We equip municipal flood-response crews with pump trucks. They need a remote-controlled tracked drainage robot that leaves the truck, enters flooded underpasses and tunnels, and pumps them out.

1. Volume: 40 a year.
2. Pump 3,000 m³/h of dirty flood water against 15 m of head.
3. Draw from open water, or work as a booster fed by hoses with 15 m of head at the inlet.
4. Connect to our 300 mm water hoses: two outgoing, and two incoming when boosting. Full incoming hoses may hang on it with 3.5 kN.
5. Take all power from the truck's oil supply: 320 bar and 440 L/min at the robot. The truck's hoses end in a 1 1/4 inch socket (pressure), a 1 1/4 inch plug (return) and a 1/2 inch socket (drain).
6. Stowed, without hoses: at most 3.0 m long, 1.7 m wide, 1.65 m high and 1.8 t dry.
7. Travel at 2.5 km/h, climb 20°, wade through 0.5 m of water, and press on the ground with at most 35 kPa.
8. In open water, bring the inlet to within 100 mm of the ground, and keep out debris over 70 mm.
9. Control by radio from 100 m, with a wired fallback. Any stop button or a lost signal must halt pump and travel; nothing may restart without a reset.
10. Emergency duty: 1,000 pumping hours between pump overhauls. Crews have hand tools and a plain workshop, so wearing items must be replaceable there.
11. This is a premium product. Reliability comes before price, but tooling must suit the volume.
12. The maker is a special-vehicle builder with general machining, sheet, plate, welding, moulding and paint shops, and suppliers of castings, forgings, extrusions, plastics, electronics and hydraulics.

---

**What the water and the ground demand**

1. **Power.** The water takes 0.833 m³/s × 9.81 kN/m³ × 15 m = 123 kW. At an expected 74 % efficiency the shaft needs 165 kW, or 1,050 Nm at 1,500 rpm. When boosting, 15 m at the inlet plus 15 m from the pump put 3 bar in the outlet pipe.

2. **Moving load.** I estimate 1,570 kg dry and 350 kg of water. Those 1,920 kg set the travel and structural loads.

**A fast wheel in a bent pipe**

3. **Propeller pump.** The specific speed is 1,500 × √0.833 / 15^0.75 = 180, which suits an axial wheel. A centrifugal wheel of specific speed 60 would turn at 500 rpm and need 3,150 Nm, with a much larger casing. The impeller has five blades and is 400 mm across. Seven guide vanes follow it.

4. **Motor outside the water.** A motor inside the 440 mm pipe would block nearly half the bore with its 262 mm square flange, and could leak oil into the flood. The pipe therefore bends, and the shaft leaves through the elbow at 48° to a dry motor. A 250 cm³ bent-axis motor needs 1,050 × 2π / 250 cm³ = 264 bar before losses, and about 390 L/min. The truck has both.

5. **Shaft line.** The weakest shaft section is 50 mm less a 5.5 mm keyway. At the motor's 1,130 Nm, a 44.5 mm round carries 65 MPa; the 420 bar yields at 600 MPa. The pump shaft turns in two 32212 tapered bearings, one of which takes the thrust, about 147 kPa × 0.126 m² = 18.5 kN. A face seal with a barrier oil chamber keeps grit from them. Gear couplings join pump shaft, drive shaft and motor.

6. **A wear ring that can be renewed.** The impeller runs in a bronze ring with 0.55 mm of radial gap. The suction throat is 404 mm, so the 400 mm impeller comes out through the mouth once grid and nose are off.

**Getting the mouth down to the water**

7. **Tilt and slide together.** Sliding alone cannot lower the mouth, because the stowed pipe lies 4° nose up. Tilting by 49° alone leaves the mouth about 240 mm above the ground. At that tilt the pipe points 45° down, so about 205 mm of slide reaches the 100 mm target. I provide 400 mm, for sumps.

8. **Tilt force.** Two 63 mm cylinders give 50 kN each at 160 bar. Their lever is shortest at the start, 0.224 m, which gives 22 kNm. Cradle, pipe, pump, manifold and water come to about 1,140 kg. The cylinders could lift that with its centre 2.0 m behind the pivot, yet the outlets end 1.8 m behind it. At full tilt the lever is 0.46 m.

9. **Slide force.** Pulling 990 kg up 45° takes 6.9 kN plus hose drag. Two 50/28 cylinders pull 43 kN at 160 bar. Eight hardened rollers carry the pipe's rails on flat 304 races. The races wear and could not be changed if they were welded in, so M8 screws hold them from outside. With the pipe slid out and full hoses on the manifold, I estimate 10 kN on a front roller, 27 mm out from the rail's web. The 24 mm race spreads this over about 140 mm of the 8 mm flange, which then bends at 180 MPa; 304 yields at 210 MPa. A 6 mm flange under a 15 mm race would reach 370 MPa. The margin is thin, so the rails belong in the load test.

**Carrying it through mud**

10. **Tracks.** Two 250 mm rubber tracks with 1,584 mm between wheel centres give 18.8 kN / 0.79 m² = 24 kPa. A 16-tooth sprocket on 72 mm pitch moves the robot 1.152 m per turn, so 260°/s is 3.0 km/h.

11. **Drives.** At 20° the robot needs 6.4 kN for the slope and about 1.9 kN for rolling. Two drives at their rated 2,400 Nm pull 26 kN on a 183 mm radius. Grip gives out first; the reserve is for mud and skid turns. Each bought unit includes gearbox, brake and counterbalance valve.

12. **Chassis.** Each track beam is two 10 mm S355 side plates, 180 mm apart, joined by top plates and bulkheads and open below. Two 100 × 100 × 5 tubes join the beams. If one tube carried a whole side, 9.4 kN on a 258 mm lever would give 44 MPa.

**Boosting without a second pump**

13. **Clamp-on manifold.** A welded box joins two incoming hoses to the mouth. A V-band with an over-centre lever holds it, so crews can remove it for open suction. The walls are 10 mm and the wrapper 8 mm. A divider stays the front wall.

**Making forty a year**

14. **Castings only for curved waterways.** Elbow, outlet branch, suction casing, vane ring and impeller are sand-cast, since 40 sets do not repay hard tooling. The elbow is cast with its bearing tube. Its flange, neck ring and motor ring are welded on, then bored in line, so weld distortion does not reach the shaft.

15. **Plate, tube and bar elsewhere.** Frames, ribs, lugs and covers are laser-cut, and bent where needed. Beams and pipes are sawn from stock tube. Pins, rollers and housings are turned. Water parts and sheet covers are mainly 304, the impeller is 316, and chassis and cradle are painted S355.

16. **Bought parts.** These are motor, travel drives, tracks, adjusters, cylinders, valves, bearings, seals, couplings, drag chains, generator and controls. The transmitter's case, whose lock holds the key while it is open, is bought too; it goes into the truck and is not in the model.

**Oil, current and stopping**

17. **Hoses.** Two DN25 hoses take up the tilt in a free loop and follow the slide in a drag chain. Their 150 mm bend radius fits the loop, but the oil runs at 13 m/s, at least twice what is usual. Its pressure loss and heat must be worked out before release, and larger hoses fitted if the motor gets too little pressure. A small chain carries the motor's drain hose. Drive hoses run along the track beams.

18. **Electrics.** A hydraulic generator gives 28 V, 15 A. The electronics stand 592 mm above the ground in a gasketed tub. Valve bank and generator sit lower and are IP68.

19. **Safe state.** A two-channel relay cuts the coil supply. The valves then centre, the pump valve shuts and the brakes set. A reset button must be pressed before any restart. If choosing the pendant cut out the receiver, the transmitter's stop button would be dead in someone's hand. The receiver therefore stays fed and in the stop loops, and the mode switch only decides whose commands count. When the radio has failed, a key switch passes the receiver by, but only with the pendant chosen. Its key also locks the transmitter's case in the truck: it leaves the case only when that is locked, and leaves the switch only when that is off. The crew must see that the transmitter lies in the case.

**Order of assembly**

- Weld chassis, cradle, pipe, manifold and fenders; bore the pivots and the elbow's rings in line. Screw the races into the pipe's rails, shimmed to a gauge bar.
- Fit idlers, rollers, drives and sprockets, then lever on the tracks.
- Bolt valve bank, generator and buffer to the deck.
- Build bearings, seals, vane ring and impeller as a cartridge. Put it into the elbow, close the casing, fit drive shaft, motor and oil pipes, then clamp on the manifold.
- Run the pipe into the cradle rollers, pin the slide cylinders and bolt on the outlet branch. The branch must be separate, because it would not pass the rollers.
- Pin the cradle to the chassis. Add fenders, control box, chains and hoses.

**Service**

- Grease pivots, track rollers and idlers through nipples.
- Draw the idler back to change a track.
- Take off the outlet branch and run the pipe out of the cradle to change the rail races.
- Take off grid and impeller to reach the barrier oil plugs.

**Check against the brief**

The changes required below are not yet in the model: it still has the 1,500 rpm impeller, the 304 races, and the flat grid instead of the cage.

| Need | Verdict |
|---|---|
| 40 a year | The chosen processes need no hard tooling; shop and supplier hours for 40 sets are to be worked out |
| 3,000 m³/h at 15 m | To be tested when boosting. In open water cavitation is likely: at a usual suction specific speed of 200 the impeller needs (1,500 × √0.833 / 200)^(4/3) = 13 m of NPSH and has about 10 m. A slower, larger impeller with a motor to match must be worked out |
| Boosting, 3 bar, 3.5 kN of hoses | To be tested under pressure and load |
| 300 mm hoses | Met: two in, two out |
| Truck oil | Couplings met: plug, socket and plug. Flow met for pumping: about 396 of 440 L/min with the generator; full travel must wait. Pressure loss to be worked out, then tested |
| Stowed size | Met: about 2.67 × 1.52 × 1.47 m, within 3.0 × 1.7 × 1.65 m |
| 1.8 t dry | Estimated at 1.57 t; to be weighed |
| 2.5 km/h | Met: 3.0 km/h |
| 20° slope | Pull is sufficient; grip and stability to be tested |
| 0.5 m wading | To be tested |
| 35 kPa | 24 kPa on average; the peak under the heavier end is to be tested |
| Inlet within 100 mm | Met with the manifold off and the flat grid; to be checked again with the cage, which stands out from the mouth |
| Debris over 70 mm | Met for stones, lumps and thin boards: 50 mm mesh, which a board passes cornerwise only up to 67 mm wide; 60 mm mesh would let 80 mm through. Missed for sticks end-on; does the buyer accept the sticks? A hand passes too and can reach the impeller: before release the flat grid must become a cage that also stops the boards, its mesh and distance from the blades must meet ISO 13857, it must fit inside the manifold, and its clogging and head loss must be tested |
| Radio, cable, stops | Radio, cable and reset provided; range and stopping to be tested. Every stop button acts whichever station is chosen; only the transmitter's can be passed by, with a key, when the radio has failed and the transmitter is locked away |
| 1,000 h | Estimated thrust bearing life 1,700 to 3,500 h; to be tested |
| Field repair | Met for impeller and tracks; the pressed wear ring, the cartridge's bearings and seals and the screwed rail races need the workshop |
| Premium cost | Not costed |

**Trade-offs I accept, and what stays open**

- With the manifold on, level ground stops the tilt at about 13°.
- The grid may be cleared only with the pump stopped and the truck's oil supply locked off.
- The thrust bearings suit emergency duty, not continuous pumping.
- Open: the 304 races are soft under hardened rollers, which at 64 mm across press with about 650 MPa under 10 kN. Steel of 210 MPa yield bears about 480 MPa in repeated rolling, so the races will mark. They must become hardened 420, and need inspection.
- There are no position sensors or cameras. The operator places the mouth by eye.
- Open: shallow water will form air-drawing vortices at full flow. For the 640 mm mouth, ANSI/HI 9.8 asks for about 2.2 m of water above it; wading depth leaves 0.4 m. An anti-vortex plate or a reduced flow must be worked out, then tested.

design.py (build123d, millimetres) builds the pieces and their assembly, and ends with product, the parts list, where each made piece names the folder of its shop programs. Its other words: bodies: what moves as one, the first standing still; joins: how the copies of a body hold; joints: a tree, each at 0 in the pose drawn; loops: pins that close a linkage; couples: gears, screws, belts and cables; rolls: how it runs on the floor; cables: drawn only; order: each copy with the way it comes from, and how far; show: about six seconds of the product at work; along: threaded on before the wire is fixed; edge: stands at a table's edge; yearly: how many are made in a year; spec: the ratings, loads, sizes and flows of such a product; drives: what moves each axis; tools: tool points with their payload. Part 1 of 5:

FILE: design.py
"""Tracked flood drainage robot: a hydraulic propeller pump on a sliding, tilting pipe, carried by two rubber tracks."""

from functools import cache
from math import atan2, cos, degrees, hypot, radians, sin, tan

from build123d import *


NEAR, FAR = -1, 1  # the control box stands on the near side
SIDES = (NEAR, FAR)
UP = (Align.CENTER, Align.CENTER, Align.MIN)
DOWN = (Align.CENTER, Align.CENTER, Align.MAX)
PITCH = {3: 0.5, 4: 0.7, 5: 0.8, 6: 1, 8: 1.25, 10: 1.5, 12: 1.75, 16: 2, 20: 2.5, 24: 3}  # ISO 261 coarse
CLINCH = {4: (5.4, 7.9, 2), 5: (6.4, 8.7, 2), 6: (8.7, 11, 4)}  # self-clinching nuts: hole, body, height
CLEAR = {3: 3.4, 4: 4.5, 5: 5.5, 6: 6.6, 8: 9, 10: 11, 12: 13.5, 16: 17.5, 20: 22}  # ISO 273 medium


def ring(diameter, count, first=0.0):
    """Points spaced evenly on a circle."""
    turns = [radians(first + 360 * k / count) for k in range(count)]
    return [(diameter / 2 * cos(a), diameter / 2 * sin(a)) for a in turns]


def grid(across, along, x=0.0, y=0.0):
    """The four corners of a rectangle."""
    return [(x + i * across / 2, y + j * along / 2) for i in (-1, 1) for j in (-1, 1)]


# Tracks: rubber track 250 x 72 x 60
TRACK_Y, TRACK_W, TRACK_PITCH = 600, 250, 72
TEETH, STRAIGHT_LINKS = 16, 22
WHEEL_X, WHEEL_Z = STRAIGHT_LINKS * TRACK_PITCH / 2, 222
TRACK_IN, TRACK_OUT, GUIDE_H = 172, 200, 26  # radii of the carcass round a wheel, and the guide lugs
WHEEL_T, TOOTH_R = 20, 196
ROLLER_D, ROLLER_L, ROLLER_WAIST, ROLLER_GAP = 130, 170, 70, 92
ROLLER_RISE = TRACK_IN - ROLLER_D / 2
ROLLERS = [(x, WHEEL_Z - ROLLER_RISE) for x in (-510, -170, 170, 510)] + [(0, WHEEL_Z + ROLLER_RISE)]
AXLE_D, AXLE_COLLAR, RUN_PLAY, PRESS = 30, 35, 0.15, 0.08  # half of the play goes when a bush is pressed in
BUSH_D, BUSH_L, BUSH_IN, SEAL_D, SEAL_L = 38, 30, 10, 47, 7  # the seal is DIN 3760 30 x 47 x 7
HUB_D, HUB_L, IDLER_HOLES = 80, 150, ring(212, 5, 90)
AXLE_THREAD, GREASE_WAY, NIPPLE_H, NIPPLE_THREAD = 30, 4, 12, 8

PLATE, BEAM_GAP = 10, 180
INNER_Y, OUTER_Y = TRACK_Y - BEAM_GAP / 2 - PLATE, TRACK_Y + BEAM_GAP / 2
SIDE_LOW, SIDE_HIGH, SIDE_NOSE, SIDE_TAIL = 85, 288, -860, 575
SLOT_END, SLOT_W = -735, 30.5  # the idler goes back 36 to take the track off
TOP_Z, TOP_T, TOP_L, TOP_X = 272, 8, 490, 325
BULKHEAD_X, BULKHEAD_Z = (-250, 420), 180
YOKE_X, YOKE_T, YOKE_H, YOKE_BAR_T, YOKE_Y, YOKE_SCREWS, YOKE_TENON = -590, 12, 70, 25, 77, 48, 22
MORTISE_ROOM = 1.5  # a tenon bears on its front face; the room behind it takes the oversize of the plate
CROSS_X, CROSS_Z, CROSS, CROSS_WALL = (-330, 420), 170, 100, 5
DECK_Z, DECK_T, DECK_X, DECK_L, DECK_W = CROSS_Z + CROSS / 2, 8, 45, 790, 540
DECK_TOP = DECK_Z + DECK_T
DRIVE_PILOT, DRIVE_BOLTS, HUB_PILOT, HUB_BOLTS = 165, ring(192, 8, 22.5), 190, ring(226, 8, 22.5)  # travel drive of the 2 t class
DRIVE_FLANGE_T, HUB_FLANGE_T = 20, 20
DRIVE_PORT_X, DRIVE_PORTS = 718, [(445, -26), (466, -18), (466, 18), (445, 26)]  # y and height over the axle of case drain, A, B and speed pilot
MOUNT_X, MOUNT_END, MOUNT_Y, MOUNT_R, MOUNT_T, MOUNT_WEB_T = 320, 685, 430, 124, 8, 6
MOUNT_TOP, TAIL_TOP = WHEEL_Z + MOUNT_R + MOUNT_T, 2 * WHEEL_Z - SIDE_LOW
TOW_X, TOW_Y, TOW_Z, TOW_R, TOW_D, TOW_T = (-620, 880), 440, 150, 30, 28, 12  # eyes for lashing and recovery; the rear ones also take the oil hoses' strain sling
BANK_AT, BANK_FEET, SECTION, BANK_H, TEE_H = (-90, -120), grid(236, 170), 42, 103, 26
GENERATOR_AT, GENERATOR_FEET = (280, -10), grid(100, 130)

# Side covers and fenders
COVER_Y, COVER_L, COVER_H, SKIN = 744, 1880, 310, 3
COVER_FRONT = [(-745, 114), (0, 114), (-555, 346)]
COVER_REAR = [(745, 114), (617, 346)]
POST_D, TAIL_T, TAIL_BOLTS = 20, 6, [(548, 180), (548, 245)]
FENDER_IN, FENDER_OUT, FENDER_TOP, FENDER_LOW, FENDER_FLAT, FENDER_R = 410, 750, 502, 403, 850, 266
FENDER_Y, FENDER_SWEEP = (FENDER_IN + FENDER_OUT) / 2, 50
STAY_X, STAY_T, STAY_SCREWS, STAY_ROOT, STAY_TIP = (-690, -200, 650), 15, (450, 700), 30, 20  # the arms clear the tread by 25 to 35
INLET_PORTS, INLET_Z, INLET_X, INLET_T, INLET_D, DRAIN_D = (500, 575, 650), 60, 705, 6, 42, 24  # pressure, return and drain couplings on the far fender
INLET_TAIL, INLET_TEE, PUMP_VALVE_L = 55, 70, 90
DROP_X, DROP_Y, DROP_D = (310, 250, 190, 130), 442, 36  # where the pilot, pressure, return and drain hoses pass down through the far fender

# The pipe's own frame: u runs to the rear along its axis, w up; its origin lies where the pump's axis crosses it.
PIPE_AT, NOSE_UP, PUMP_ANGLE = (-500, 0, 705), 4, 48
PIPE = Location(PIPE_AT, (0, NOSE_UP, 0))
PUMP_ON_PIPE = Rot(0, 90 - PUMP_ANGLE, 0)  # s runs along the pump's axis toward the motor
PUMP = PIPE * PUMP_ON_PIPE
TILT, STROKE = 49, 400


def on_pipe(u, y, w):
    return (PIPE * Pos(u, y, w)).position


def pump_point(s, n):
    """u and w of the point that lies s along the pump's axis and n above it."""
    a = radians(PUMP_ANGLE)
    return s * cos(a) - n * sin(a), s * sin(a) + n * cos(a)


# Cradle
BEAM_Y, BEAM_W, BEAM_H, BEAM_WALL, BEAM_R, BEAM_FROM, BEAM_L, CAP_T = 342, 80, 120, 5, 10, -131, 846, 4
RAIL_W = 10  # height of the rails' and beams' middle over the pipe's axis
BEAM_IN, BEAM_TOP, BEAM_LOW = BEAM_Y - BEAM_W / 2, RAIL_W + BEAM_H / 2, RAIL_W - BEAM_H / 2
PIVOT, APEX, ARM_TOP, ARM_R, FORK = (-80, -310), (365, -200), (350, 570), 55, 40
ARM_WEB_AT, ARM_WEB_SLOPE, ARM_WEB_L = (-10, -247), 15, 550  # a web ties the two plates of each swing arm together against side loads
ARM_TAB_AT, ARM_TAB_L, TAB_PLAY = 400, 120, 1.2  # where no torch reaches it, its tabs are plug-welded from outside, and ground flush
ARM_WEB = Location(ARM_WEB_AT, ARM_WEB_SLOPE)
RAM_FOOT, RAM_STROKE, RAM_EYE = (420, 280), 345, 38
PIN_D, PIN_FLAT, PIN_PLAY, LUG_T, PIVOT_BUSH_D = 35, 13.5, 0.2, 20, 42
SHIM_T = 2  # shims at the tilt pivots and the guide caps are picked on assembly, from none to twice this
KEEPER_T, KEEPER_OFF, KEEPER_SCREWS = 6, 32, 40
FRAME_U, FRAME_T, FRAME_IN, FRAME_OUT, FRAME_TOP = (250, 620), 15, 265, 335, -70
GUIDE_U, GUIDE_D, GUIDE_Y, GUIDE_TAIL = (-60, 170, 405, 640), 64, 265, 30
SLIDER_Y, SLIDER_W, SLIDER_EYE_U, TRUNNION_U, TRUNNION_D, COLLAR_H = 279, 150, 71, 305, 25, 80
BRACKET_Y, BRACKET_T, BRACKET_FOOT, BRACKET_HEAD, SHELF_T, COLLAR_FLOAT = 335, 15, 160, 116, 25, 1.5
SHELF_W = SLIDER_W - COLLAR_H / 2 - COLLAR_FLOAT - SHELF_T
BRACKET_TOP = SLIDER_W + COLLAR_H / 2 + COLLAR_FLOAT
TRUNNION_UP, TRUNNION_DOWN = 70, 54
BUFFER_D, BUFFER_H, BUFFER_STUD = 75, 100, 25
HOSE_WAYS, HOSE_WAY_D = (436, 464), 18  # where the slide cylinders' hoses rise through the beams

# Pipe and rails
PIPE_R, PIPE_WALL, PIPE_FROM, MITRE_U, DROP = 225, 5, 400, 1080, 22
RAIL_Y, RAIL_B, RAIL_H, RAIL_T, RAIL_BEND, RAIL_FROM, RAIL_L = 245, 54, 130, 8, 8, -190, 1260
RAIL_TOP = RAIL_W + RAIL_H / 2
RACE_Y, RACE_B, RACE_T = 279.5, 35, 24  # flat bars in the rails, on which the guide rollers run; they are screwed in from outside, and shimmed to a gauge bar
RACE_SCREWS = [26 + 174 * k for k in range(8)]  # from the rail's front end, clear of the rail lugs and the chain carrier
HOOP_U, HOOP_R, HOOP_FLAT, RIB_U = 560, 256, 150, -30
MIDDLE_RIB_U, PIPE_RIB_U = 190, (410, 755)
JOINT_U, JOINT_T, JOINT_BOLTS, SLIP_ON = 960, 12, ring(482, 12, 15), 4  # the branch comes off here, so that the pipe runs into its rollers
LUG_GAP, LUG_PLATE, LUG_PIN = 24, 6, 20
SADDLE_U, SADDLE_L, SADDLE_T, SADDLE_ARC, STRUT_Y, STRUT_T = 408, 130, 5, 64, 55, 8

# Elbow: each row gives u and w of a section's top and bottom, and its half width.
ELBOW_S, ELBOW_R, ELBOW_WALL = -225, 255, 8
ELBOW_ROWS = [
    (*pump_point(ELBOW_S, ELBOW_R), *pump_point(ELBOW_S, -ELBOW_R), ELBOW_R),
    (*pump_point(-165, 258), *pump_point(-185, -255), 250),
    (-240, 113, 100, -276, 238),
    (-155, 175, 140, -251, 231),
    (-45, 214, 186, -235, 227),
    (90, 225, 240, -227, 225),
    (250, 225, 310, -225, 225),
    (PIPE_FROM, PIPE_R, PIPE_FROM, -PIPE_R, PIPE_R),
]
NECK_D, NECK_TOP, NECK_BLEND, FLOOR_S, FLOOR_HOLE = 225, 622, 30, 380, 146
WINDOW_S, WINDOW_L, WINDOW_W = 505, 200, 150
SEAM_U, SEAM_R, SEAM_H = -10, 5, 2  # the girth seam over the elbow, cast as a bead
GAUGE_PAD, GAUGE_PAD_D = (70, -120), 50
MOTOR_S, RING_D, RING_T, RING_STEP, RING_BORE = 705, 340, 60, 260, 185
RING_SPIGOT_D, RING_SPIGOT_L = 206, 12  # it locates the motor ring in the cast neck for welding
MOTOR_PILOT, PILOT_DEPTH, MOTOR_BOLTS, MOTOR_FLANGE_T = 224, 52, ring(280, 4, 45), 25  # ISO 3019-2 flange 224 B4

# Casing and what it hides
FLANGE_D, FLANGE_T, FLANGE_BOLTS, SPACER_T = 590, 15, ring(550, 16, 11.25), 12
GASKET_SHEET, MOUTH_SHEET, SQUEEZE = 1.5, 6, 0.2  # the mouth's gasket takes up the 1 mm of a cast face
GASKET_T, MOUTH_GASKET = GASKET_SHEET * (1 - SQUEEZE), MOUTH_SHEET * (1 - SQUEEZE)
COLLAR_TOP = ELBOW_S - FLANGE_T - GASKET_T
COLLAR_LOW = COLLAR_TOP - SPACER_T
CASING_S = COLLAR_LOW - GASKET_T
CASING_BORE, CASING_WALL, MOUTH_S, MOUTH_D, MOUTH_BORE, MOUTH_T = 456, 8, -418, 640, 550, 10
COLLAR_D, SHELL_LOW, SHELL_TOP, SHELL_D, SHELL_BORE, SKIRT_D = 476, -335, -140, 419, 402, 444
WEAR_D, WEAR_BORE, WEAR_TOP, WEAR_FIT, COLLAR_HOLES = 420, 401.1, -243, 0.09, ring(464, 12, 15)
SPIGOT_D, SPIGOT_L = 424, 9  # it centres the vane ring in the elbow's flange
NOTCH_D, NOTCHES, SPACER_PLAY = 20, ring(COLLAR_D + 10, 2), 0.6  # two noses of the spacer ring lie in notches of the collar, and take the guide vanes' torque
THROAT_D, THROAT_R, THROAT_GAP = 404, 42, 3  # the suction bell, through which the impeller can be drawn
GRID_D, GRID_OPEN, GRID_T, GRID_MESH, GRID_BAR, GRID_SCREWS = 526, 470, 15, 50, 10, ring(500, 4, 45)
GRID_SEAT_S = MOUTH_S + 10
GASKET_BORE, GASKET_D = 570, 594  # so narrow that 33 kN squeeze it, which the band's lever gives
VANES, VANE_LOW, VANE_HUB_D, VANE_HUB_LOW, VANE_HUB_TOP, VANE_HUB_BORE, VANE_HUB_SEAT = 7, -228, 190, -222, -95, 166, 50
WEAR_LOCK_S, WEAR_LOCK_R, WEAR_LOCKS = -315, 206, (90, 210, 330)  # three set screws reach in to this radius
BLADES, BLADE_SPAN, IMPELLER_D, IMPELLER_LOW, IMPELLER_TOP, NOSE_D, BLADE_S = 5, 60, 400, -345, -226, 124, -283
SHAFT_D, KEY_W, KEY_H, KEY_DEPTH, HUB_KEY_DEPTH, KEY_L, IMPELLER_KEY_L = 50, 14, 9, 5.5, 3.8, 70, 100  # DIN 6885
SEAL_SEAT_D, SEAL_BORE, SEAL_LENGTH, SEAT_T, SHOULDER_D, SHOULDER_S = 60, 80, 52.5, 11, 70, -152  # EN 12756 K 60
LIP_D, LIP_T, LIP_S, CHAMBER_PLUGS = 100, 10, -149, ring(91, 2)  # two lip seals, back to back, close the barrier oil chamber
BEARING_BORE, BEARING_D, BEARING_T, BEARING_LOW, BEARING_HIGH = 60, 110, 29.75, -95, 25  # ISO 355 32212
BEARING_FIT, SEAL_FIT, SLIP_FIT, HUB_FIT = 0.04, 0.08, 0.1, 0.02
STEADY_FIT, STEADY_PLAY, PILOT_PLAY = 0.02, 0.04, 0.15  # the steady bearing is k6 on the shaft, and set in the neck ring with retaining compound; the motor in its pilot
HOUSING_D, HOUSING_LOW, HOUSING_TOP, HOUSING_FLANGE_T, HOUSING_BOLTS = 140, -160, 70, 15, ring(165, 6, 30)
COVER_LOW, SEAL_COVER_BOLTS = IMPELLER_TOP + SEAL_LENGTH - SEAT_T, ring(125, 6)
SEAL_COVER_T = HOUSING_LOW - COVER_LOW
SUMP_S, SUMP_D, SUMP_T, SUMP_OFF = -128, 40, 5, 43  # a pocket that joins the bearings' oil to the lowest screw hole of the seal cover
DRAIN_TOP = SUMP_S + 2 * SUMP_T
COLUMN_BORE, COLUMN_LOW, COLUMN_TOP, NECK_RING_D, NECK_RING_T = 130, 40, 376, 176, 16
COLUMN_PLAY, COLUMN_FLOAT = 0.4, 4  # the column only shrouds the shaft: it rides on its O-rings, free to cock and to slide
STEADY_D, STEADY_T, STEADY_S, LAND_D = 95, 18, 372, 72  # ISO 15 6012 in the neck ring, and the land of the neck seal above it
COUPLING_D, COUPLING_L, COUPLING_WEB, COUPLING_S = 112, 164, 8, (152, 567)
END_FLOAT, KEY_IN = 3, 43  # from each coupling's web to the shaft above it; from a coupling's middle to its key and set screw
SHAFT_LOW, SHAFT_TOP = IMPELLER_LOW + 5, COUPLING_S[0] - COUPLING_WEB / 2
LINK_LOW, LINK_TOP, LINK_D = COUPLING_S[0] + COUPLING_WEB / 2 + END_FLOAT, COUPLING_S[1] - COUPLING_WEB / 2, 58
IMPELLER_KEY_S, KEY_S = -285, (COUPLING_S[0] - KEY_IN, COUPLING_S[0] + KEY_IN + 2, COUPLING_S[1] - KEY_IN, COUPLING_S[1] + KEY_IN + 2)
KEY_TOP = SHAFT_D / 2 - KEY_DEPTH + KEY_H
NECK_RING_S = FLOOR_S + ELBOW_WALL

# Motor head: z runs along the kinked barrel, x points down
KINK_S, KINK, HEAD_END, EYE_S, EYE_N = 835, 31, 325, 838, 130
HEAD_ON_PUMP = Pos(0, 0, KINK_S) * Rot(0, KINK, 0)
HEAD = PUMP * HEAD_ON_PUMP
PORT_X, PORT_Y, PORT_BOLTS, PORT_FLANGE_T, PORT_SOCKET = -20, 42, grid(66.7, 31.8), 30, 20  # SAE J518 1 1/4 inch, code 62
OIL_D, OIL_WALL, OIL_BEND, OIL_REACH = 40, 5, 80, (520, 470)
PAD_Y, PAD_BOLTS, HEAD_T = 124, grid(50, 50, 0, 260), 8
BLOCK_Z, BLOCK_BOLTS = (80, 180), grid(120, 60)
PUMP_HOSE_D, PUMP_HOSE_LANE, FITTING_D, FITTING_STUD, FITTING_L = 36, 30, 33, 18, 90  # compact spiral hose DN25, 350 bar, least bend radius 150

# Drag chains: pitch, height, width, cheek, pivot
BIG, SMALL = (75, 70, 130, 6, 22), (47, 44, 60, 4, 12)
BIG_Y, BIG_END_X, BIG_END_Z, BIG_FLAT, BIG_ARC = PORT_Y + 2 * OIL_BEND + PORT_Y, 57, 318, 5, 9
END_SCREWS, TRAY_T = 30, 6
SMALL_Y, SMALL_END = -420, (1030, RAIL_TOP + TRAY_T + SMALL[1] / 2)
SMALL_SAG = (0, 1, 1, 1, 0, 0, 0, 0, 1, 1, 2, 4, 7, 11, 17, 26, 34, 37, 37)  # the bend at each pivot, from the moving end

# Outlet branch: each row gives x, the leg's middle in y, its half width and half height.
BRANCH_ON_PIPE = Pos(MITRE_U, 0, 0) * Rot(0, DROP, 0)
BRANCH = PIPE * BRANCH_ON_PIPE
HOSE_Y, STUB_D, BRANCH_L, BRANCH_WALL = 200, 320, 400, 7
BRANCH_ROWS = [(0, 0, PIPE_R, PIPE_R / cos(radians(DROP))), (60, 18, 221, 236), (135, 68, 205, 214), (210, 130, 183, 187), (285, 180, 165, 166), (345, 198, 160, 160), (BRANCH_L, HOSE_Y, 160, 160)]

BOX_BACK, BOX_DEPTH, BOX_W, BOX_TOP, BOX_T, BOX_FLOOR_T, BOX_BEND = -550, 135, 800, -178, 6, 10, 12
BOX_WALL_T, WRAPPER_T, DIVIDER_T, KEEL_L, KEEL_H = 10, 8, 8, 300, 110  # for 3 bar
BOX_FLOOR = BOX_BACK * tan(radians(PUMP_ANGLE))
BOX_FRONT, HOSE_W = BOX_BACK - BOX_DEPTH, -400
ADAPTER_S, ADAPTER_T, ADAPTER_R = MOUTH_S - MOUTH_GASKET, 8, MOUTH_BORE / 2 + BOX_T
GUSSETS, GUSSET_L, GUSSET_H = (0, 45, 90, 135, -45, -90, -135), 62, 24
STUB_L, STUB_WALL, SOCKET, HOSE_RING_D, HOSE_TAIL, HOSE_BORE, HOSE_WALL = 50, 6, 25, 380, 155, 300, 8
HOSE_GRIP, HOSE_BEND, HOSE_DROOP = 85, 750, 22

# Control box
CASE_X, CASE_L, CASE_D, CASE_TOP, CASE_GAP, CASE_T = 332, 515, 292, 893, 6, 2
CASE_Y, CASE_H = -FENDER_OUT + CASE_D / 2, CASE_TOP - FENDER_TOP
CASE = Pos(CASE_X, CASE_Y, FENDER_TOP)
TUB_H, TUB_FLAP, TUB_FEET, TUB_BEND = 210, 75, grid(440, 180), 4
ROOM_L, RIM_W, RIM_T, LID_SHEET, LID_THREAD = 410, 20, 12, 2, 7  # the watertight room in the tub, under a gasketed lid
TUB_L, TUB_D = CASE_L - 2 * CASE_T - 0.6, CASE_D - 2 * CASE_T - 0.6
LID_D, RIM_TOP = TUB_D - 2, TUB_H + RIM_T
LID_Z = RIM_TOP + LID_SHEET * (1 - SQUEEZE)
LID_SCREWS = [((ROOM_L - RIM_W) * i / 4, (LID_D - RIM_W) * j / 3) for i in range(-2, 3) for j in (-1.5, -0.5, 0.5, 1.5) if abs(i) == 2 or abs(j) > 1]
LID_GLANDS = [(150, -40), (-125, 50)]  # leads of the hood's switches and of the aerial
GLANDS, GLAND_Z, HOOD_SCREWS, HOOD_SCREW_Z = (-120, -70, -20), 38, (-228, 228), 50
HOOD_REAR_SCREWS = (-80, 80)
PANEL_L, PANEL_D, PANEL_H = 380, 210, 90
BOARD_AT, BOARD_L, BOARD_W, BOARD_T, BOARD_FEET, BOARD_RISE = (70, 30), 190, 100, 1.6, grid(180, 90) + [(0, -45), (0, 45)], 12
PLUGS = {"supply": (70, -38), "valves": (-34, -38), "relay": (30, -38), "receiver": (-46, 38), "pendant": (42, 38), "stop": (84, 0)}  # on the board
HEAP_X, HEAP_Y, HEAP_TURNS = -450, -605, 13
RECEIVER_AT, RECEIVER_FEET, RECEIVER_H = (-125, 0), [(0, -80), (0, 80)], 55
RELAY_AT, RELAY_FEET, RELAY_H = (-50, 0), [(0, -60), (0, 60)], 55
REGULATOR_AT, REGULATOR_FEET = (70, -65), [(-60, 0), (60, 0)]
AERIAL_AT = (195, 120)
SWITCH_Y, SWITCH_Z = (-70, 0, 70), 320  # stop button, mode switch and reset button on the hood's rear face
LOCK_Z = 260  # the key switch, under the mode switch
SWITCHES = [(y, SWITCH_Z) for y in SWITCH_Y] + [(0, LOCK_Z)]
NAME_AT, NAME_L, NAME_H, NAME_SCREWS = (-3, 317), 146, 112, grid(130, 96)


def chain_path(end, heading, turns, pitch):
    """Pivots (u, w) and headings of a drag chain's links, from its fixed end to the moving one at end."""
    headings = [heading]
    for turn in turns:
        headings.insert(0, headings[0] - turn)
    pivots = [end]
    for a in reversed(headings):
        pivots.insert(0, (pivots[0][0] - pitch * cos(radians(a)), pivots[0][1] - pitch * sin(radians(a))))
    return pivots, headings


def bend_turns(angle, links):
    return [angle / links / 2] + [angle / links] * (links - 1) + [angle / links / 2]


BIG_SWEEP = 180 + PUMP_ANGLE - KINK
BIG_END = (PUMP_ON_PIPE * HEAD_ON_PUMP * Pos(BIG_END_X, 0, BIG_END_Z)).position
BIG_PIVOTS, BIG_HEADINGS = chain_path((BIG_END.X, BIG_END.Z), BIG_SWEEP, bend_turns(BIG_SWEEP, BIG_ARC) + [0] * (BIG_FLAT - 1), BIG[0])
SMALL_PIVOTS, SMALL_HEADINGS = chain_path(SMALL_END, 0, [-a for a in SMALL_SAG], SMALL[0])
BIG_TRAY_W, SMALL_TRAY_W = BIG_PIVOTS[0][1] - BIG[1] / 2, SMALL_PIVOTS[0][1] - SMALL[1] / 2
BIG_FIX_U, SMALL_FIX_U = BIG_PIVOTS[0][0] + BIG[0] / 2, SMALL_PIVOTS[0][0] - SMALL[0] / 2
ARM_OUT, TRAY_SCREWS = BEAM_Y + FORK / 2 + PLATE, [(SMALL_FIX_U + u, SMALL_TRAY_W + 34) for u in (-5, 35)]
CARRIER_U, CARRIER_Y = SMALL_END[0] - SMALL[0] / 2, RAIL_Y + 34
CARRIER_SCREWS = [(CARRIER_U + s * 18, -CARRIER_Y) for s in SIDES]
HEAD_SHELF_X = BIG_END_X + BIG[1] / 2

PIVOT_AT, APEX_AT = on_pipe(PIVOT[0], 0, PIVOT[1]), on_pipe(APEX[0], 0, APEX[1])
RAM_L = hypot(APEX_AT.X - RAM_FOOT[0], APEX_AT.Z - RAM_FOOT[1])
RAM_ANGLE = degrees(atan2(APEX_AT.X - RAM_FOOT[0], APEX_AT.Z - RAM_FOOT[1]))
BUFFER_X = round(on_pipe(FRAME_U[1] + FRAME_T / 2, 0, -FRAME_OUT).X)
REST_W = (DECK_TOP + BUFFER_H - on_pipe(FRAME_U[1] + FRAME_T, 0, 0).Z) / cos(radians(NOSE_UP))


# ---------------------------------------------------------------- features that many pieces share


def half(*corners):
    """Half section (radius, height) of a turned piece; a third number is the chamfer at that corner."""
    points = []
    for k, (r, z, *edge) in enumerate(corners):
        here = Vector(r, z)
        beside = [Vector(*corners[j % len(corners)][:2]) for j in (k - 1, k + 1)]
        points += [here + (p - here).normalized() * edge[0] for p in beside] if edge else [here]
    with BuildSketch(Plane.XZ) as section:
        Polygon(*points, align=None)
    return section.sketch


def outline(*corners):
    """A flat outline; a third number is the radius at that corner."""
    with BuildSketch() as sketch:
        Polygon(*[c[:2] for c in corners], align=None)
        for x, y, *radius in corners:
            if radius:
                fillet(sketch.vertices().sort_by_distance((x, y, 0))[0], radius[0])
    return sketch.sketch if sketch.face().normal_at().Z > 0 else Sketch([-sketch.face()])


def folded(plane, thickness, radius, *corners):
    """Section of bent sheet: corners trace the middle of the metal, radius is the inner one."""
    with BuildSketch(plane) as section:
        with BuildLine():
            FilletPolyline(*corners, radius=radius + thickness / 2)
            offset(amount=thickness / 2, kind=Kind.INTERSECTION)
        make_face()
        for end, before in ((corners[0], corners[1]), (corners[-1], corners[-2])):
            way = Vector(*end) - Vector(*before)
            with Locations(Location(end, degrees(atan2(way.Y, way.X)))):
                Rectangle(thickness, thickness + 0.2, align=(Align.MIN, Align.CENTER), mode=Mode.SUBTRACT)
    return section.sketch


def bores(points, diameter):
    """Round holes in the sketch in hand."""
    with Locations(*points):
        Circle(diameter / 2, mode=Mode.SUBTRACT)


def sunk(diameter, depth):
    """A flat-bottomed hole under each location in hand."""
    Cylinder(diameter / 2, depth, align=DOWN, mode=Mode.SUBTRACT)


def tap_drill(size):
    return round(size - PITCH[size] + 0.001, 1)


def tapped(size, depth):
    """A blind tapped hole under each location in hand; the drill goes three pitches further."""
    sunk(size, depth)
    sunk(tap_drill(size), depth + 3 * PITCH[size])


def countersunk(size):
    """The seat of an ISO 10642 head under each location in hand."""
    Cone(CLEAR[size] / 2, 1.12 * size + 0.1, 1.12 * size + 0.1 - CLEAR[size] / 2, align=DOWN, mode=Mode.SUBTRACT)


def facing(point, way):
    """A location at point whose z points along way."""
    return Location(Plane(point, z_dir=way))


def keyway(s, length=KEY_L):
    """A DIN 6885 form A keyway on the +x side of the shaft in hand."""
    with BuildSketch(Plane.YZ.offset(SHAFT_D / 2 - KEY_DEPTH)) as slot:
        with Locations((0, s)):
            SlotOverall(length, KEY_W, rotation=90)
    extrude(slot.sketch, KEY_H, mode=Mode.SUBTRACT)


def hub_keyway(length):
    """The keyway through a hub's bore, on its +x side."""
    Box(SHAFT_D / 2 + HUB_KEY_DEPTH, KEY_W + 0.04, length, align=(Align.MIN, Align.CENTER, Align.MIN), mode=Mode.SUBTRACT)


def o_ring_groove(radius, z):
    """Corners of a groove for a 3.5 cord, rising through z on the outside of a spigot."""
    return [(radius, z - 2.4), (radius - 2.7, z - 2.4), (radius - 2.7, z + 2.4), (radius, z + 2.4)]


# ---------------------------------------------------------------- standard parts


@cache
def make_hex_bolt(size, length):
    flats, high = {6: (10, 4), 8: (13, 5.3), 10: (16, 6.4), 12: (18, 7.5), 16: (24, 10)}[size]  # ISO 4017
    with BuildPart() as part:
        with BuildSketch():
            RegularPolygon(flats / 2, 6, major_radius=False)
        extrude(amount=high)
        revolve(half((0, 0), (flats * 0.58, 0), (flats * 0.58, high, flats * 0.08), (0, high)), Axis.Z, mode=Mode.INTERSECT)
        revolve(half((0, -length), (size / 2, -length, 0.6), (size / 2, 0), (0, 0)), Axis.Z)
    return part.part


def socket(flats, top, depth):
    """A hexagon socket in the head in hand."""
    with BuildSketch(Plane.XY.offset(top)) as hexagon:
        RegularPolygon(flats / 2, 6, major_radius=False)
    extrude(hexagon.sketch, -depth, mode=Mode.SUBTRACT)


@cache
def make_cap_screw(size, length):
    head, key = {5: (8.5, 4), 6: (10, 5), 8: (13, 6), 10: (16, 8), 12: (18, 10), 16: (24, 14), 20: (30, 17)}[size]  # ISO 4762
    with BuildPart() as part:
        revolve(half((0, -length), (size / 2, -length, 0.6), (size / 2, 0), (head / 2, 0), (head / 2, size, size / 12), (0, size)), Axis.Z)
        socket(key, size, size * 0.55)
    return part.part


@cache
def make_button_screw(size, length):
    head, high, key = {3: (5.7, 1.65, 2), 4: (7.6, 2.2, 2.5), 5: (9.5, 2.75, 3), 6: (10.5, 3.3, 4), 8: (14, 4.4, 5)}[size]  # ISO 7380
    with BuildPart() as part:
        with BuildSketch(Plane.XZ):
            with BuildLine():
                Polyline((key * 0.62, high), (0, high), (0, -length), (size / 2 - 0.4, -length), (size / 2, 0.4 - length), (size / 2, 0), (head / 2, 0), (head / 2, high / 6))
                RadiusArc((key * 0.62, high), (head / 2, high / 6), head * 0.6)
            make_face()
        revolve(axis=Axis.Z)
        socket(key, high, high * 0.6)
    return part.part


@cache
def make_flat_screw(size, length):
    with BuildPart() as part:  # ISO 10642
        revolve(half((0, -length), (size / 2, -length, 0.6), (size / 2, -0.62 * size), (1.12 * size, 0), (0, 0)), Axis.Z)
        socket({8: 5, 12: 8}[size], 0, size * 0.38)
    return part.part


@cache
def make_set_screw(size, length):
    with BuildPart() as part:  # ISO 4026
        revolve(half((0, -length), (size / 2, -length, 0.6), (size / 2, 0), (0, 0)), Axis.Z)
        socket(size / 2, 0, size * 0.58)
    return part.part


@cache
def make_clinch_nut(size):
    shank, body, high = CLINCH[size]
    with BuildPart() as part:
        revolve(half((size / 2, -0.9), (shank / 2, -0.9), (shank / 2, 0), (body / 2, 0), (body / 2, high), (size / 2, high)), Axis.Z)
    return part.part


@cache
def make_nut(size, flats, high):
    with BuildPart() as part:
        with BuildSketch():
            RegularPolygon(flats / 2, 6, major_radius=False)
            Circle(size / 2, mode=Mode.SUBTRACT)
        extrude(amount=high)
    return part.part


@cache
def make_annulus(bore, outside, high):
    """A washer, a stand-off or a length of hose."""
    with BuildPart() as part:
        with BuildSketch():
            Circle(outside / 2)
            Circle(bore / 2, mode=Mode.SUBTRACT)
        extrude(amount=high)
    return part.part


@cache
def make_lip_seal(bore, outside, high):
    r, big = bore / 2, outside / 2
    with BuildPart() as part:  # DIN 3760 A, its open side down
        revolve(half((big - 1.5, 0), (big, 0), (big, high), (r + 1, high), (r, 2), (r, 1), (r + 2.5, 1), (r + 2.5, high - 1.5), (big - 1.5, high - 1.5)), Axis.Z)
    return part.part


@cache
def make_o_ring(bore):
    with BuildPart() as part:
        Torus(bore / 2 + 1.75, 1.75)
    return part.part


@cache
def make_key(length):
    with BuildPart() as part:  # DIN 6885 A
        with BuildSketch(Plane.YZ):
            SlotOverall(length, KEY_W, rotation=90)
        extrude(amount=KEY_H)
    return part.part


def nipple_head(z):
    """The cone head of DIN 71412 on the piece in hand, from z up."""
    revolve(half((0, z), (3.5, z), (2.4, z + 3), (2.4, z + 4.5), (3.25, z + 6), (2, z + 8), (0, z + 8)), Axis.Z)


@cache
def make_grease_nipple():
    with BuildPart() as part:
        with BuildSketch():
            RegularPolygon(3.5, 6, major_radius=False)
        extrude(amount=NIPPLE_H - 8)
        Cylinder(3, 5.5, align=DOWN)
        nipple_head(NIPPLE_H - 8)
    return part.part


@cache
def make_grease_bolt():
    with BuildPart() as part:
        add(make_hex_bolt(12, 30))
        nipple_head(7.5)
        with Locations((0, 0, 7.5)):
            sunk(3, 37.5)
    return part.part


@cache
def make_ball_ring(inner, outer):
    with BuildPart() as part:  # a ring of a ball bearing, with its share of the balls and seals
        revolve(half((inner / 2, 0, 0.8), (outer / 2, 0, 0.8), (outer / 2, STEADY_T, 0.8), (inner / 2, STEADY_T, 0.8)), Axis.Z)
    return part.part


# ---------------------------------------------------------------- undercarriage


def along_track(link):
    """The place, link pitches from the top of the sprocket, on the line of the wheels' centres; its x points out of the track."""
    turn, round_wheel = 360 / TEETH, TEETH / 2
    if link <= round_wheel:
        return Pos(WHEEL_X, 0) * Rot(0, 0, 90 - link * turn)
    if (link := link - round_wheel) <= STRAIGHT_LINKS:
        return Pos(WHEEL_X - link * TRACK_PITCH, 0) * Rot(0, 0, -90)
    if (link := link - STRAIGHT_LINKS) <= round_wheel:
        return Pos(-WHEEL_X, 0) * Rot(0, 0, -90 - link * turn)
    return Pos((link - round_wheel) * TRACK_PITCH - WHEEL_X, 0) * Rot(0, 0, 90)


@cache
def make_track():
    links = range(TEETH + 2 * STRAIGHT_LINKS)
    tip = TRACK_IN - GUIDE_H
    guide = extrude(outline((tip, -8), (TRACK_IN + 4, -18), (TRACK_IN + 4, 18), (tip, 8)), 26)
    tread = extrude(outline((TRACK_OUT - 4, -19), (WHEEL_Z, -12), (WHEEL_Z, 12), (TRACK_OUT - 4, 19)), 104)
    with BuildPart() as part:
        with BuildSketch():
            SlotCenterToCenter(2 * WHEEL_X, 2 * TRACK_OUT)
            SlotCenterToCenter(2 * WHEEL_X, 2 * TRACK_IN, mode=Mode.SUBTRACT)
        extrude(amount=TRACK_W / 2, both=True)
        with Locations(*[along_track(k) * Pos(TRACK_IN + 15, 0) for k in links]):
            Box(50, 40, WHEEL_T + 4, mode=Mode.SUBTRACT)
        with Locations(*[along_track(k + 0.5) * Pos(0, 0, z) for k in links for z in (-40, 14)]):
            add(guide)
        with Locations(*[along_track(k + step) * Pos(0, 0, z) for k in links for step, z in ((0.25, -122), (0.75, 18))]):
            add(tread)
    return part.part


def side_holes():
    """What both side plates of a track beam have: the idler's slot and the rollers' bolt holes."""
    with Locations((SIDE_NOSE, WHEEL_Z)):
        SlotOverall(2 * (SLOT_END - SIDE_NOSE), SLOT_W, mode=Mode.SUBTRACT)
    bores(ROLLERS, CLEAR[12])


ROLLER_EAR = [(70, SIDE_HIGH, 20), (25, 356, 20), (-25, 356, 20), (-70, SIDE_HIGH, 20)]
SIDE_FRONT = [(SIDE_NOSE, SIDE_HIGH, 15), (SIDE_NOSE, 150, 30), (-WHEEL_X, SIDE_LOW, 30)]


@cache
def make_inner_plate():
    with BuildPart() as part:
        with BuildSketch():
            add(outline(*SIDE_FRONT, (WHEEL_X, SIDE_LOW), (WHEEL_X, TAIL_TOP), (MOUNT_X - 15, TAIL_TOP, 30), (MOUNT_X - 85, SIDE_HIGH, 30), *ROLLER_EAR))
            with Locations((WHEEL_X, WHEEL_Z)):
                Circle(WHEEL_Z - SIDE_LOW)
                Circle(DRIVE_PILOT / 2 + 0.2, mode=Mode.SUBTRACT)
                bores(DRIVE_BOLTS, CLEAR[12])
            side_holes()
            bores([(x, CROSS_Z) for x in CROSS_X], 30)  # vents of the cross tubes
        extrude(amount=PLATE)
    return part.part


@cache
def make_outer_plate():
    x, z = COVER_FRONT[2]
    cover_ear = [(x + 55, SIDE_HIGH, 20), (x + 20, z + 22, 15), (x - 20, z + 22, 15), (x - 55, SIDE_HIGH, 20)]
    with BuildPart() as part:
        with BuildSketch():
            add(outline(*SIDE_FRONT, (SIDE_TAIL, SIDE_LOW, 15), (SIDE_TAIL, SIDE_HIGH, 15), *ROLLER_EAR, *cover_ear))
            side_holes()
            bores(TAIL_BOLTS, 10)
            with Locations((BULKHEAD_X[0] - 50, WHEEL_Z)):
                SlotOverall(70, 40, mode=Mode.SUBTRACT)  # the grease gun reaches the adjuster here
        extrude(amount=PLATE)
    return part.part


def tow_eye(x, *foot):
    """A shackle's eye at x, on an outline that runs to it from the inner plate."""
    with BuildSketch() as plan:
        add(outline(*foot))
        with Locations((x, TOW_Y)):
            Circle(TOW_R)
            Circle(TOW_D / 2, mode=Mode.SUBTRACT)
    return plan.sketch


@cache
def make_drive_gusset():
    x, edge = TOW_X[1], MOUNT_Y - MOUNT_T
    with BuildPart() as part:
        extrude(tow_eye(x, (MOUNT_X, INNER_Y), (MOUNT_X, INNER_Y - 15), (CROSS_X[1] - CROSS / 2, edge, 20), (WHEEL_X, edge), (x, TOW_Y - TOW_R), (x, TOW_Y + TOW_R), (x - 30, INNER_Y)), MOUNT_T)
    return part.part


@cache
def make_drive_web():
    front, rear, low, top = CROSS_X[1] - CROSS / 2 + 10, CROSS_X[1] + CROSS / 2 + 0.2, WHEEL_Z - MOUNT_R, WHEEL_Z + MOUNT_R
    with BuildPart() as part:
        with BuildSketch():
            add(outline((rear, low), (MOUNT_END, low), (MOUNT_END, top), (front, top), (front, DECK_Z + 0.2), (rear, DECK_Z + 0.2, 2 * CROSS_WALL)))
            with Locations((ROLLERS[3][0], low)):
                SlotCenterToCenter(2 * (ROLLERS[3][1] - low), 32, rotation=90, mode=Mode.SUBTRACT)  # the socket reaches the last roller's bolt here, and silt runs out
        extrude(amount=MOUNT_WEB_T)
    return part.part


@cache
def make_tow_lug():
    with BuildPart() as part:
        extrude(tow_eye(0, (-55, INNER_Y), (-TOW_R, TOW_Y), (TOW_R, TOW_Y), (55, INNER_Y)), TOW_T)
    return part.part


@cache
def make_beam_top():
    with BuildPart() as part:
        Box(TOP_L, BEAM_GAP, TOP_T, align=UP)
    return part.part


@cache
def make_bulkhead():
    with BuildPart() as part:
        with BuildSketch():
            with Locations((0, (BULKHEAD_Z + TOP_Z) / 2 - WHEEL_Z)):
                Rectangle(BEAM_GAP, TOP_Z - BULKHEAD_Z)
            bores([(0, 0)], CLEAR[16])
        extrude(amount=PLATE)
    return part.part


@cache
def make_cross_tube():
    with BuildPart() as part:
        with BuildSketch():
            RectangleRounded(CROSS, CROSS, 2 * CROSS_WALL)
            RectangleRounded(CROSS - 2 * CROSS_WALL, CROSS - 2 * CROSS_WALL, CROSS_WALL, mode=Mode.SUBTRACT)
        extrude(amount=INNER_Y, both=True)
    return part.part


DECK_TAPS = [(at[0] + x, at[1] + y) for at, feet in ((BANK_AT, BANK_FEET), (GENERATOR_AT, GENERATOR_FEET)) for x, y in feet]


@cache
def make_deck():
    with BuildPart() as part:
        with BuildSketch():
            with Locations((DECK_X, 0)):
                RectangleRounded(DECK_L, DECK_W, 20)
            bores(DECK_TAPS, 8)
            bores([(BUFFER_X, 0)], CLEAR[12])
            with Locations((-120, 140), (220, 140)):
                SlotOverall(220, 110, mode=Mode.SUBTRACT)  # drains
        extrude(amount=DECK_T)
    return part.part


@cache
def make_pivot_lug():
    x, low, top = CROSS_X[0] - CROSS / 2 - PIVOT_AT.X, CROSS_Z - 38 - PIVOT_AT.Z, DECK_Z - PIVOT_AT.Z
    with BuildPart() as part:
        with BuildSketch():
            Circle(50)
            add(outline((-38, -32), (x - 20, low, 10), (x, low), (x, top), (x + 88, top), (x + 88, top + 20, 10), (29, 40)))
            Circle(PIVOT_BUSH_D / 2, mode=Mode.SUBTRACT)
        extrude(amount=LUG_T)
    return part.part


def keeper_holes(at, angle):
    """The two screws of the keeper that lies beside the pin at at, toward angle."""
    return [tuple((Location(at, angle) * Pos(KEEPER_OFF, s * KEEPER_SCREWS / 2)).position)[:2] for s in SIDES]


@cache
def make_ram_lug():
    drop = DECK_Z - RAM_FOOT[1]
    with BuildPart() as part:
        with BuildSketch():
            Circle(40)
            add(outline((-40, drop), (40, drop), (40, 0), (-40, 0)))
            Circle(PIN_D / 2, mode=Mode.SUBTRACT)
            bores(keeper_holes((0, 0), -90), 8)
        extrude(amount=PLATE)
    return part.part


STAY_TOP, STAY_LEG, STAY_THREAD = FENDER_TOP - SKIN, TRACK_Y - TRACK_W / 2 - 10, STAY_TIP + 4


def stay(low, high):
    """A bracket that reaches over the track; its foot meets the inner plate from low to high."""
    back, tip = MOUNT_Y - MOUNT_T, FENDER_OUT - 25
    with BuildPart() as part:
        extrude(outline((back, low, 4), (INNER_Y, low), (INNER_Y, high), (STAY_LEG, high, 12), (STAY_LEG, STAY_TOP - STAY_ROOT, 12), (tip, STAY_TOP - STAY_TIP, 8), (tip, STAY_TOP, 4), (back, STAY_TOP, 4)), STAY_T)
        with Locations(*[facing((y, STAY_TOP, STAY_T / 2), (0, 1, 0)) for y in STAY_SCREWS]):
            tapped(8, STAY_THREAD)
    return part.part


@cache
def make_fender_stay():
    return stay(195, 275)


@cache
def make_rear_stay():
    return stay(MOUNT_TOP, TAIL_TOP)


@cache
def make_tail_plate():
    (x0, z0), (x1, z1) = COVER_REAR
    with BuildPart() as part:
        with BuildSketch():
            add(outline((530, 150, 10), (600, z0 - 22, 20), (x0 + 22, z0 - 22, 15), (x0 + 22, z0 + 22, 15), (x1 + 22, 175, 30), (x1 + 22, z1 + 22, 15), (x1 - 25, z1 + 22, 15), (530, 270, 10)))
            bores(TAIL_BOLTS, CLEAR[10])
        extrude(amount=TAIL_T)
    return part.part


def cover_post(length):
    with BuildPart() as part:
        revolve(half((0, 0), (POST_D / 2, 0, 0.5), (POST_D / 2, length, 0.5), (0, length)), Axis.Z)
        with Locations((0, 0, length)):
            tapped(8, 16)
    return part.part


POST_L = COVER_Y - OUTER_Y - PLATE


@cache
def make_long_post():
    return cover_post(POST_L)


@cache
def make_short_post():
    return cover_post(POST_L - TAIL_T)


def wheel_bore(length):
    """Corners of a roller's or idler's bore, from top to bottom: seal seat, bush seat, grease room."""
    end, step = length / 2, length / 2 - BUSH_IN - BUSH_L
    upper = [(SEAL_D / 2, end, 0.8), (SEAL_D / 2, end - SEAL_L), (BUSH_D / 2, end - SEAL_L, 0.8), (BUSH_D / 2, step), (BUSH_D / 2 - 1, step)]
    return upper + [(r, -z, *edge) for r, z, *edge in reversed(upper)]


@cache
def make_track_roller():
    r, end, gap = ROLLER_D / 2, ROLLER_L / 2, ROLLER_GAP / 2
    with BuildPart() as part:
        revolve(half((r, -end, 4), (r, -gap), (ROLLER_WAIST / 2, -gap), (ROLLER_WAIST / 2, gap), (r, gap), (r, end, 4), *wheel_bore(ROLLER_L)), Axis.Z)
    return part.part


@cache
def make_idler_hub():
    with BuildPart() as part:
        revolve(half((HUB_D / 2, -HUB_L / 2, 1), (HUB_D / 2, HUB_L / 2, 1), *wheel_bore(HUB_L)), Axis.Z)
    return part.part


@cache
def make_idler_disc():
    with BuildPart() as part:
        with BuildSketch():
            Circle(TRACK_IN - 0.1)
            Circle(HUB_D / 2 + 0.2, mode=Mode.SUBTRACT)
            bores(IDLER_HOLES, 64)
        extrude(amount=WHEEL_T)
    return part.part


def axle_collar(wheel):
    return wheel / 2 - BUSH_IN - BUSH_L - 0.3


def axle(length, wheel, stock=0):
    """With stock on the journals, which are ground. Grease goes in at the outer end and out between the bushes."""
    r, end, collar = (AXLE_D - RUN_PLAY) / 2 + stock, length / 2, axle_collar(wheel)
    with BuildPart() as part:
        revolve(half((0, -end), (r, -end, 1 + stock), (r, -collar), (AXLE_COLLAR / 2, -collar), (AXLE_COLLAR / 2, collar), (r, collar), (r, end, 1 + stock), (0, end)), Axis.Z)
        with Locations(*[facing((0, 0, s * end), (0, 0, s)) for s in SIDES]):
            tapped(12, AXLE_THREAD)
        with Locations((0, 0, end)):
            sunk(tap_drill(12), end + GREASE_WAY)
        with Locations(facing((AXLE_COLLAR / 2, 0, 0), (1, 0, 0))):
            sunk(GREASE_WAY, AXLE_COLLAR / 2)
    return part.part


IDLER_AXLE_L = BEAM_GAP + 2 * PLATE + 1


@cache
def make_roller_axle():
    return axle(BEAM_GAP, ROLLER_L)


@cache
def make_idler_axle():
    return axle(IDLER_AXLE_L, HUB_L)

@cache
def make_bush():
    r = (BUSH_D + PRESS) / 2
    with BuildPart() as part:
        revolve(half((AXLE_D / 2, 0, 0.4), (r, 0, 0.8), (r, BUSH_L, 0.8), (AXLE_D / 2, BUSH_L, 0.4)), Axis.Z)
    return part.part


YOKE_HOLES = [(YOKE_X + YOKE_BAR_T / 2 + WHEEL_X, s * YOKE_SCREWS / 2) for s in SIDES]


@cache
def make_yoke_arm():
    end = YOKE_X + YOKE_BAR_T + WHEEL_X + 20
    with BuildPart() as part:
        with BuildSketch():
            Circle(YOKE_H / 2)
            add(outline((0, -YOKE_H / 2), (end, -YOKE_H / 2, 5), (end, YOKE_H / 2, 5), (0, YOKE_H / 2)))
            Circle(AXLE_D / 2 + 0.15, mode=Mode.SUBTRACT)
            bores(YOKE_HOLES, CLEAR[8])
            with Locations((YOKE_X + WHEEL_X - 0.1, 0)):
                Rectangle(YOKE_BAR_T + MORTISE_ROOM, YOKE_TENON + 0.4, align=(Align.MIN, Align.CENTER), mode=Mode.SUBTRACT)
        extrude(amount=YOKE_T)
        with Locations(*[(x, y, YOKE_T) for x, y in YOKE_HOLES]):
            countersunk(8)
    return part.part


@cache
def make_yoke_bar():
    with BuildPart() as part:
        Box(2 * YOKE_Y, YOKE_H, YOKE_BAR_T, align=UP)
        Box(2 * (YOKE_Y + YOKE_T - 1), YOKE_TENON, YOKE_BAR_T, align=UP)  # the tenons take the idler's thrust; the screws only keep the arms on
        Hole(CLEAR[16] / 2)
        with Locations(*[facing((s * YOKE_Y, y, YOKE_BAR_T / 2), (s, 0, 0)) for s in SIDES for _, y in YOKE_HOLES]):
            tapped(8, 16)
    return part.part


ADJUSTER_L = BULKHEAD_X[0] - YOKE_X - YOKE_BAR_T


@cache
def make_adjuster_body():
    with BuildPart() as part:  # grease cylinder
        revolve(half((0, 0), (35, 0, 2), (35, 110), (20, 110), (20, 40), (0, 40)), Axis.Z)
        with Locations(facing((0, 0, 0), (0, 0, -1))):
            sunk(16, 30)
        with Locations(facing((0, 34, 55), (0, 1, 0))):
            Cylinder(5, 18, align=UP)  # grease nipple
    return part.part


@cache
def make_adjuster_spring():
    coils = [(r, 156 + 24 * k + dz) for k in range(6) for r, dz in ((30, 0), (44, 3), (44, 15), (30, 18))]
    with BuildPart() as part:  # plunger, with the recoil spring caged on it
        revolve(half((0, 76), (19.95, 76), (19.95, 146), (45, 146), (45, 154), (30, 154), *coils, (30, 298), (45, 298), (45, 306), (25, 306), (25, ADJUSTER_L), (0, ADJUSTER_L)), Axis.Z)
        with Locations((0, 0, ADJUSTER_L)):
            sunk(16, 30)
    return part.part


@cache
def make_sprocket():
    tooth = outline((TRACK_IN - 8, -19), (TOOTH_R, -8, 5), (TOOTH_R, 8, 5), (TRACK_IN - 8, 19))
    with BuildPart() as part:
        with BuildSketch():
            Circle(TRACK_IN - 0.1)
            with PolarLocations(0, TEETH):
                add(tooth)
            Circle(HUB_PILOT / 2 + 0.15, mode=Mode.SUBTRACT)
            bores(HUB_BOLTS, CLEAR[12])
        extrude(amount=WHEEL_T)
    return part.part


HUB_FACE = BEAM_GAP / 2 - WHEEL_T / 2  # from the drive's mounting face to the sprocket


@cache
def make_drive_case():
    r = DRIVE_PILOT / 2
    with BuildPart() as part:
        revolve(half((0, -85), (70, -85, 5), (70, -35), (r, -35, 2), (r, 0), (110, 0), (110, DRIVE_FLANGE_T, 2), (70, DRIVE_FLANGE_T), (70, 110), (0, 110)), Axis.Z)
        with Locations((0, 0, -70)):
            Box(90, 100, 56)  # counterbalance valve
        with Locations((DRIVE_PORT_X - WHEEL_X + 20, 0, -53)):
            Box(40, 70, 50)  # port block
        with Locations(*[facing((x, y, 0), (0, 0, -1)) for x, y in DRIVE_BOLTS]):
            sunk(12, DRIVE_FLANGE_T)
    return part.part


@cache
def make_drive_hub():
    r, start, end = HUB_PILOT / 2, DRIVE_FLANGE_T + 1, BEAM_GAP - 5
    with BuildPart() as part:
        revolve(half((70.05, start), (r, start), (r, HUB_FACE - HUB_FLANGE_T), (126, HUB_FACE - HUB_FLANGE_T, 2), (126, HUB_FACE), (r, HUB_FACE), (r, end, 8), (0, end), (0, 110.2), (70.05, 110.2)), Axis.Z)
        with Locations(*[(x, y, HUB_FACE) for x, y in HUB_BOLTS]):
            sunk(12, HUB_FLANGE_T)
    return part.part


@cache
def make_side_cover():
    with BuildPart() as part:
        with BuildSketch():
            with Locations((0, WHEEL_Z)):
                SlotOverall(COVER_L, COVER_H)
            bores(COVER_FRONT + COVER_REAR, CLEAR[8])
        extrude(amount=SKIN)
    return part.part


def fender_side(inset):
    """The fender seen from the side, inset under its top face, which is at height 0."""
    with BuildSketch() as side:
        with Locations((0, -FENDER_R)):
            SlotCenterToCenter(2 * FENDER_FLAT, 2 * (FENDER_R - inset))
    return side.sketch


FENDER_SCREWS = [(x, y) for x in STAY_X for y in STAY_SCREWS]


def fender_top(side, holes, diameter):
    x, z = FENDER_R * sin(radians(FENDER_SWEEP)), FENDER_R * cos(radians(FENDER_SWEEP))
    kept = outline((-FENDER_FLAT, -FENDER_R), (FENDER_FLAT, -FENDER_R), (FENDER_FLAT + 2 * x, 2 * z - FENDER_R), (-FENDER_FLAT - 2 * x, 2 * z - FENDER_R))
    with BuildPart() as part:
        with BuildSketch(Plane.XZ):
            add(fender_side(0))
            add(fender_side(SKIN), mode=Mode.SUBTRACT)
            add(kept, mode=Mode.INTERSECT)
        extrude(amount=(FENDER_OUT - FENDER_IN) / 2 - SKIN, both=True)
        with Locations(*[(x, side * (y - FENDER_Y)) for x, y in FENDER_SCREWS]):
            Hole(CLEAR[8] / 2)
        with Locations(*holes):
            Hole(diameter / 2)
    return part.part


FENDER_NUTS = [(CASE_X + x, CASE_Y + y + FENDER_Y) for x, y in TUB_FEET]


@cache
def make_near_fender():
    return fender_top(NEAR, FENDER_NUTS, CLINCH[6][0])


@cache
def make_far_fender():
    return fender_top(FAR, [(x, DROP_Y - FENDER_Y) for x in DROP_X], DROP_D)


@cache
def make_skirt():
    with BuildPart() as part:
        with BuildSketch() as side:
            add(fender_side(0))
            Rectangle(3 * FENDER_FLAT, 2 * (FENDER_TOP - FENDER_LOW), mode=Mode.INTERSECT)
            fillet(side.vertices().group_by(Axis.Y)[0], 1.5)
        extrude(amount=SKIN)
    return part.part


@cache
def make_inlet_bracket():
    y0, y1, t = STAY_SCREWS[0] - 20, STAY_SCREWS[1] + 20, INLET_T
    with BuildPart() as part:
        extrude(folded(Plane.XZ.offset(-y0), t, 9, (STAY_X[2] - 20, t / 2), (INLET_X + t / 2, t / 2), (INLET_X + t / 2, INLET_Z + 42)), y1 - y0, dir=(0, 1, 0))
        with Locations(*[(STAY_X[2], y, t) for y in STAY_SCREWS]):
            sunk(CLEAR[8], t)
        for y, diameter in zip(INLET_PORTS, (INLET_D, INLET_D, DRAIN_D)):
            with Locations(facing((INLET_X + t, y, INLET_Z), (1, 0, 0))):
                sunk(diameter + 0.5, t)
    return part.part


@cache
def make_oil_coupling():
    r = INLET_D / 2
    with BuildPart() as part:  # the pressure line's plug
        revolve(half((0, -INLET_TAIL - 20), (r, -INLET_TAIL - 20, 1), (r, -INLET_TAIL), (27, -INLET_TAIL, 3), (27, 0), (r, 0), (r, 26), (18, 26), (18, 45), (20, 47), (20, 62), (17, 64), (17, 85, 2), (12, 85), (12, 80), (0, 80)), Axis.Z)
    return part.part


@cache
def make_return_coupling():
    r = INLET_D / 2
    with BuildPart() as part:  # the return line's tee and bulkhead stud; -x is up
        revolve(half((0, 0), (r, 0), (r, 44, 1), (0, 44)), Axis.Z)
        with Locations((27, 0, 0)):
            Box(27 + INLET_TEE + 20, 54, INLET_TAIL, align=(Align.MAX, Align.CENTER, Align.MAX))
    return part.part


@cache
def make_return_socket():
    r = INLET_D / 2
    with BuildPart() as part:
        revolve(half((r, 24), (27, 24, 2), (27, 56), (32, 56, 2), (32, 106, 3), (20.1, 106, 1), (20.1, 62), (0, 62), (0, 44), (r, 44)), Axis.Z)
    return part.part


@cache
def make_drain_coupling():
    r = DRAIN_D / 2
    with BuildPart() as part:  # -x is up
        revolve(half((0, -INLET_TAIL), (17, -INLET_TAIL, 2), (17, 0), (r, 0), (r, 22), (10, 22), (10, 34), (11, 35), (11, 44), (9.5, 45), (9.5, 58, 1), (0, 58)), Axis.Z)
        with Locations(facing((0, 0, -INLET_TAIL / 2), (-1, 0, 0))):
            Cylinder(10, 42, align=UP)  # relief valve
    return part.part


@cache
def make_pump_valve():
    with BuildPart() as part:  # -x is up
        with Locations((35, 0, -INLET_TAIL)):
            Box(35 + INLET_TEE + 20, 70, PUMP_VALVE_L, align=(Align.MAX, Align.CENTER, Align.MAX))
        chamfer(part.edges().filter_by(Axis.Z), 4)
        with Locations((0, 0, -INLET_TAIL)):
            sunk(INLET_D, 22)
    return part.part


@cache
def make_valve_bank():
    with BuildPart() as part:
        with BuildSketch():
            RectangleRounded(262, 200, 10)
            bores(BANK_FEET, CLEAR[8])
        extrude(amount=8)
        with Locations((0, 0, 8)):
            with GridLocations(SECTION, 0, 5, 1):
                Box(SECTION - 1, 90, BANK_H - 8, align=UP)
            Box(200, 80, 90, align=UP)
        with Locations(*[(SECTION * k + s * 10, 0, BANK_H) for k in range(-2, 3) for s in SIDES]):
            Box(18, 24, TEE_H, align=UP)  # tees of the working and pilot lines
        with Locations(*[facing((SECTION * k, s * 45, 62), (0, s, 0)) for k in range(-2, 3) for s in SIDES]):
            Cylinder(18, 58, align=UP)  # ten solenoids
    return part.part


@cache
def make_generator():
    with BuildPart() as part:  # gear motor and alternator
        with BuildSketch():
            RectangleRounded(125, 155, 10)
            bores(GENERATOR_FEET, CLEAR[8])
        extrude(amount=8)
        Box(110, 60, 40, align=UP)
        with Locations(facing((-40, 0, 62), (1, 0, 0))):
            Cylinder(52, 115, align=UP)
        with Locations((-70, 0, 62)):
            Box(60, 76, 76)
    return part.part
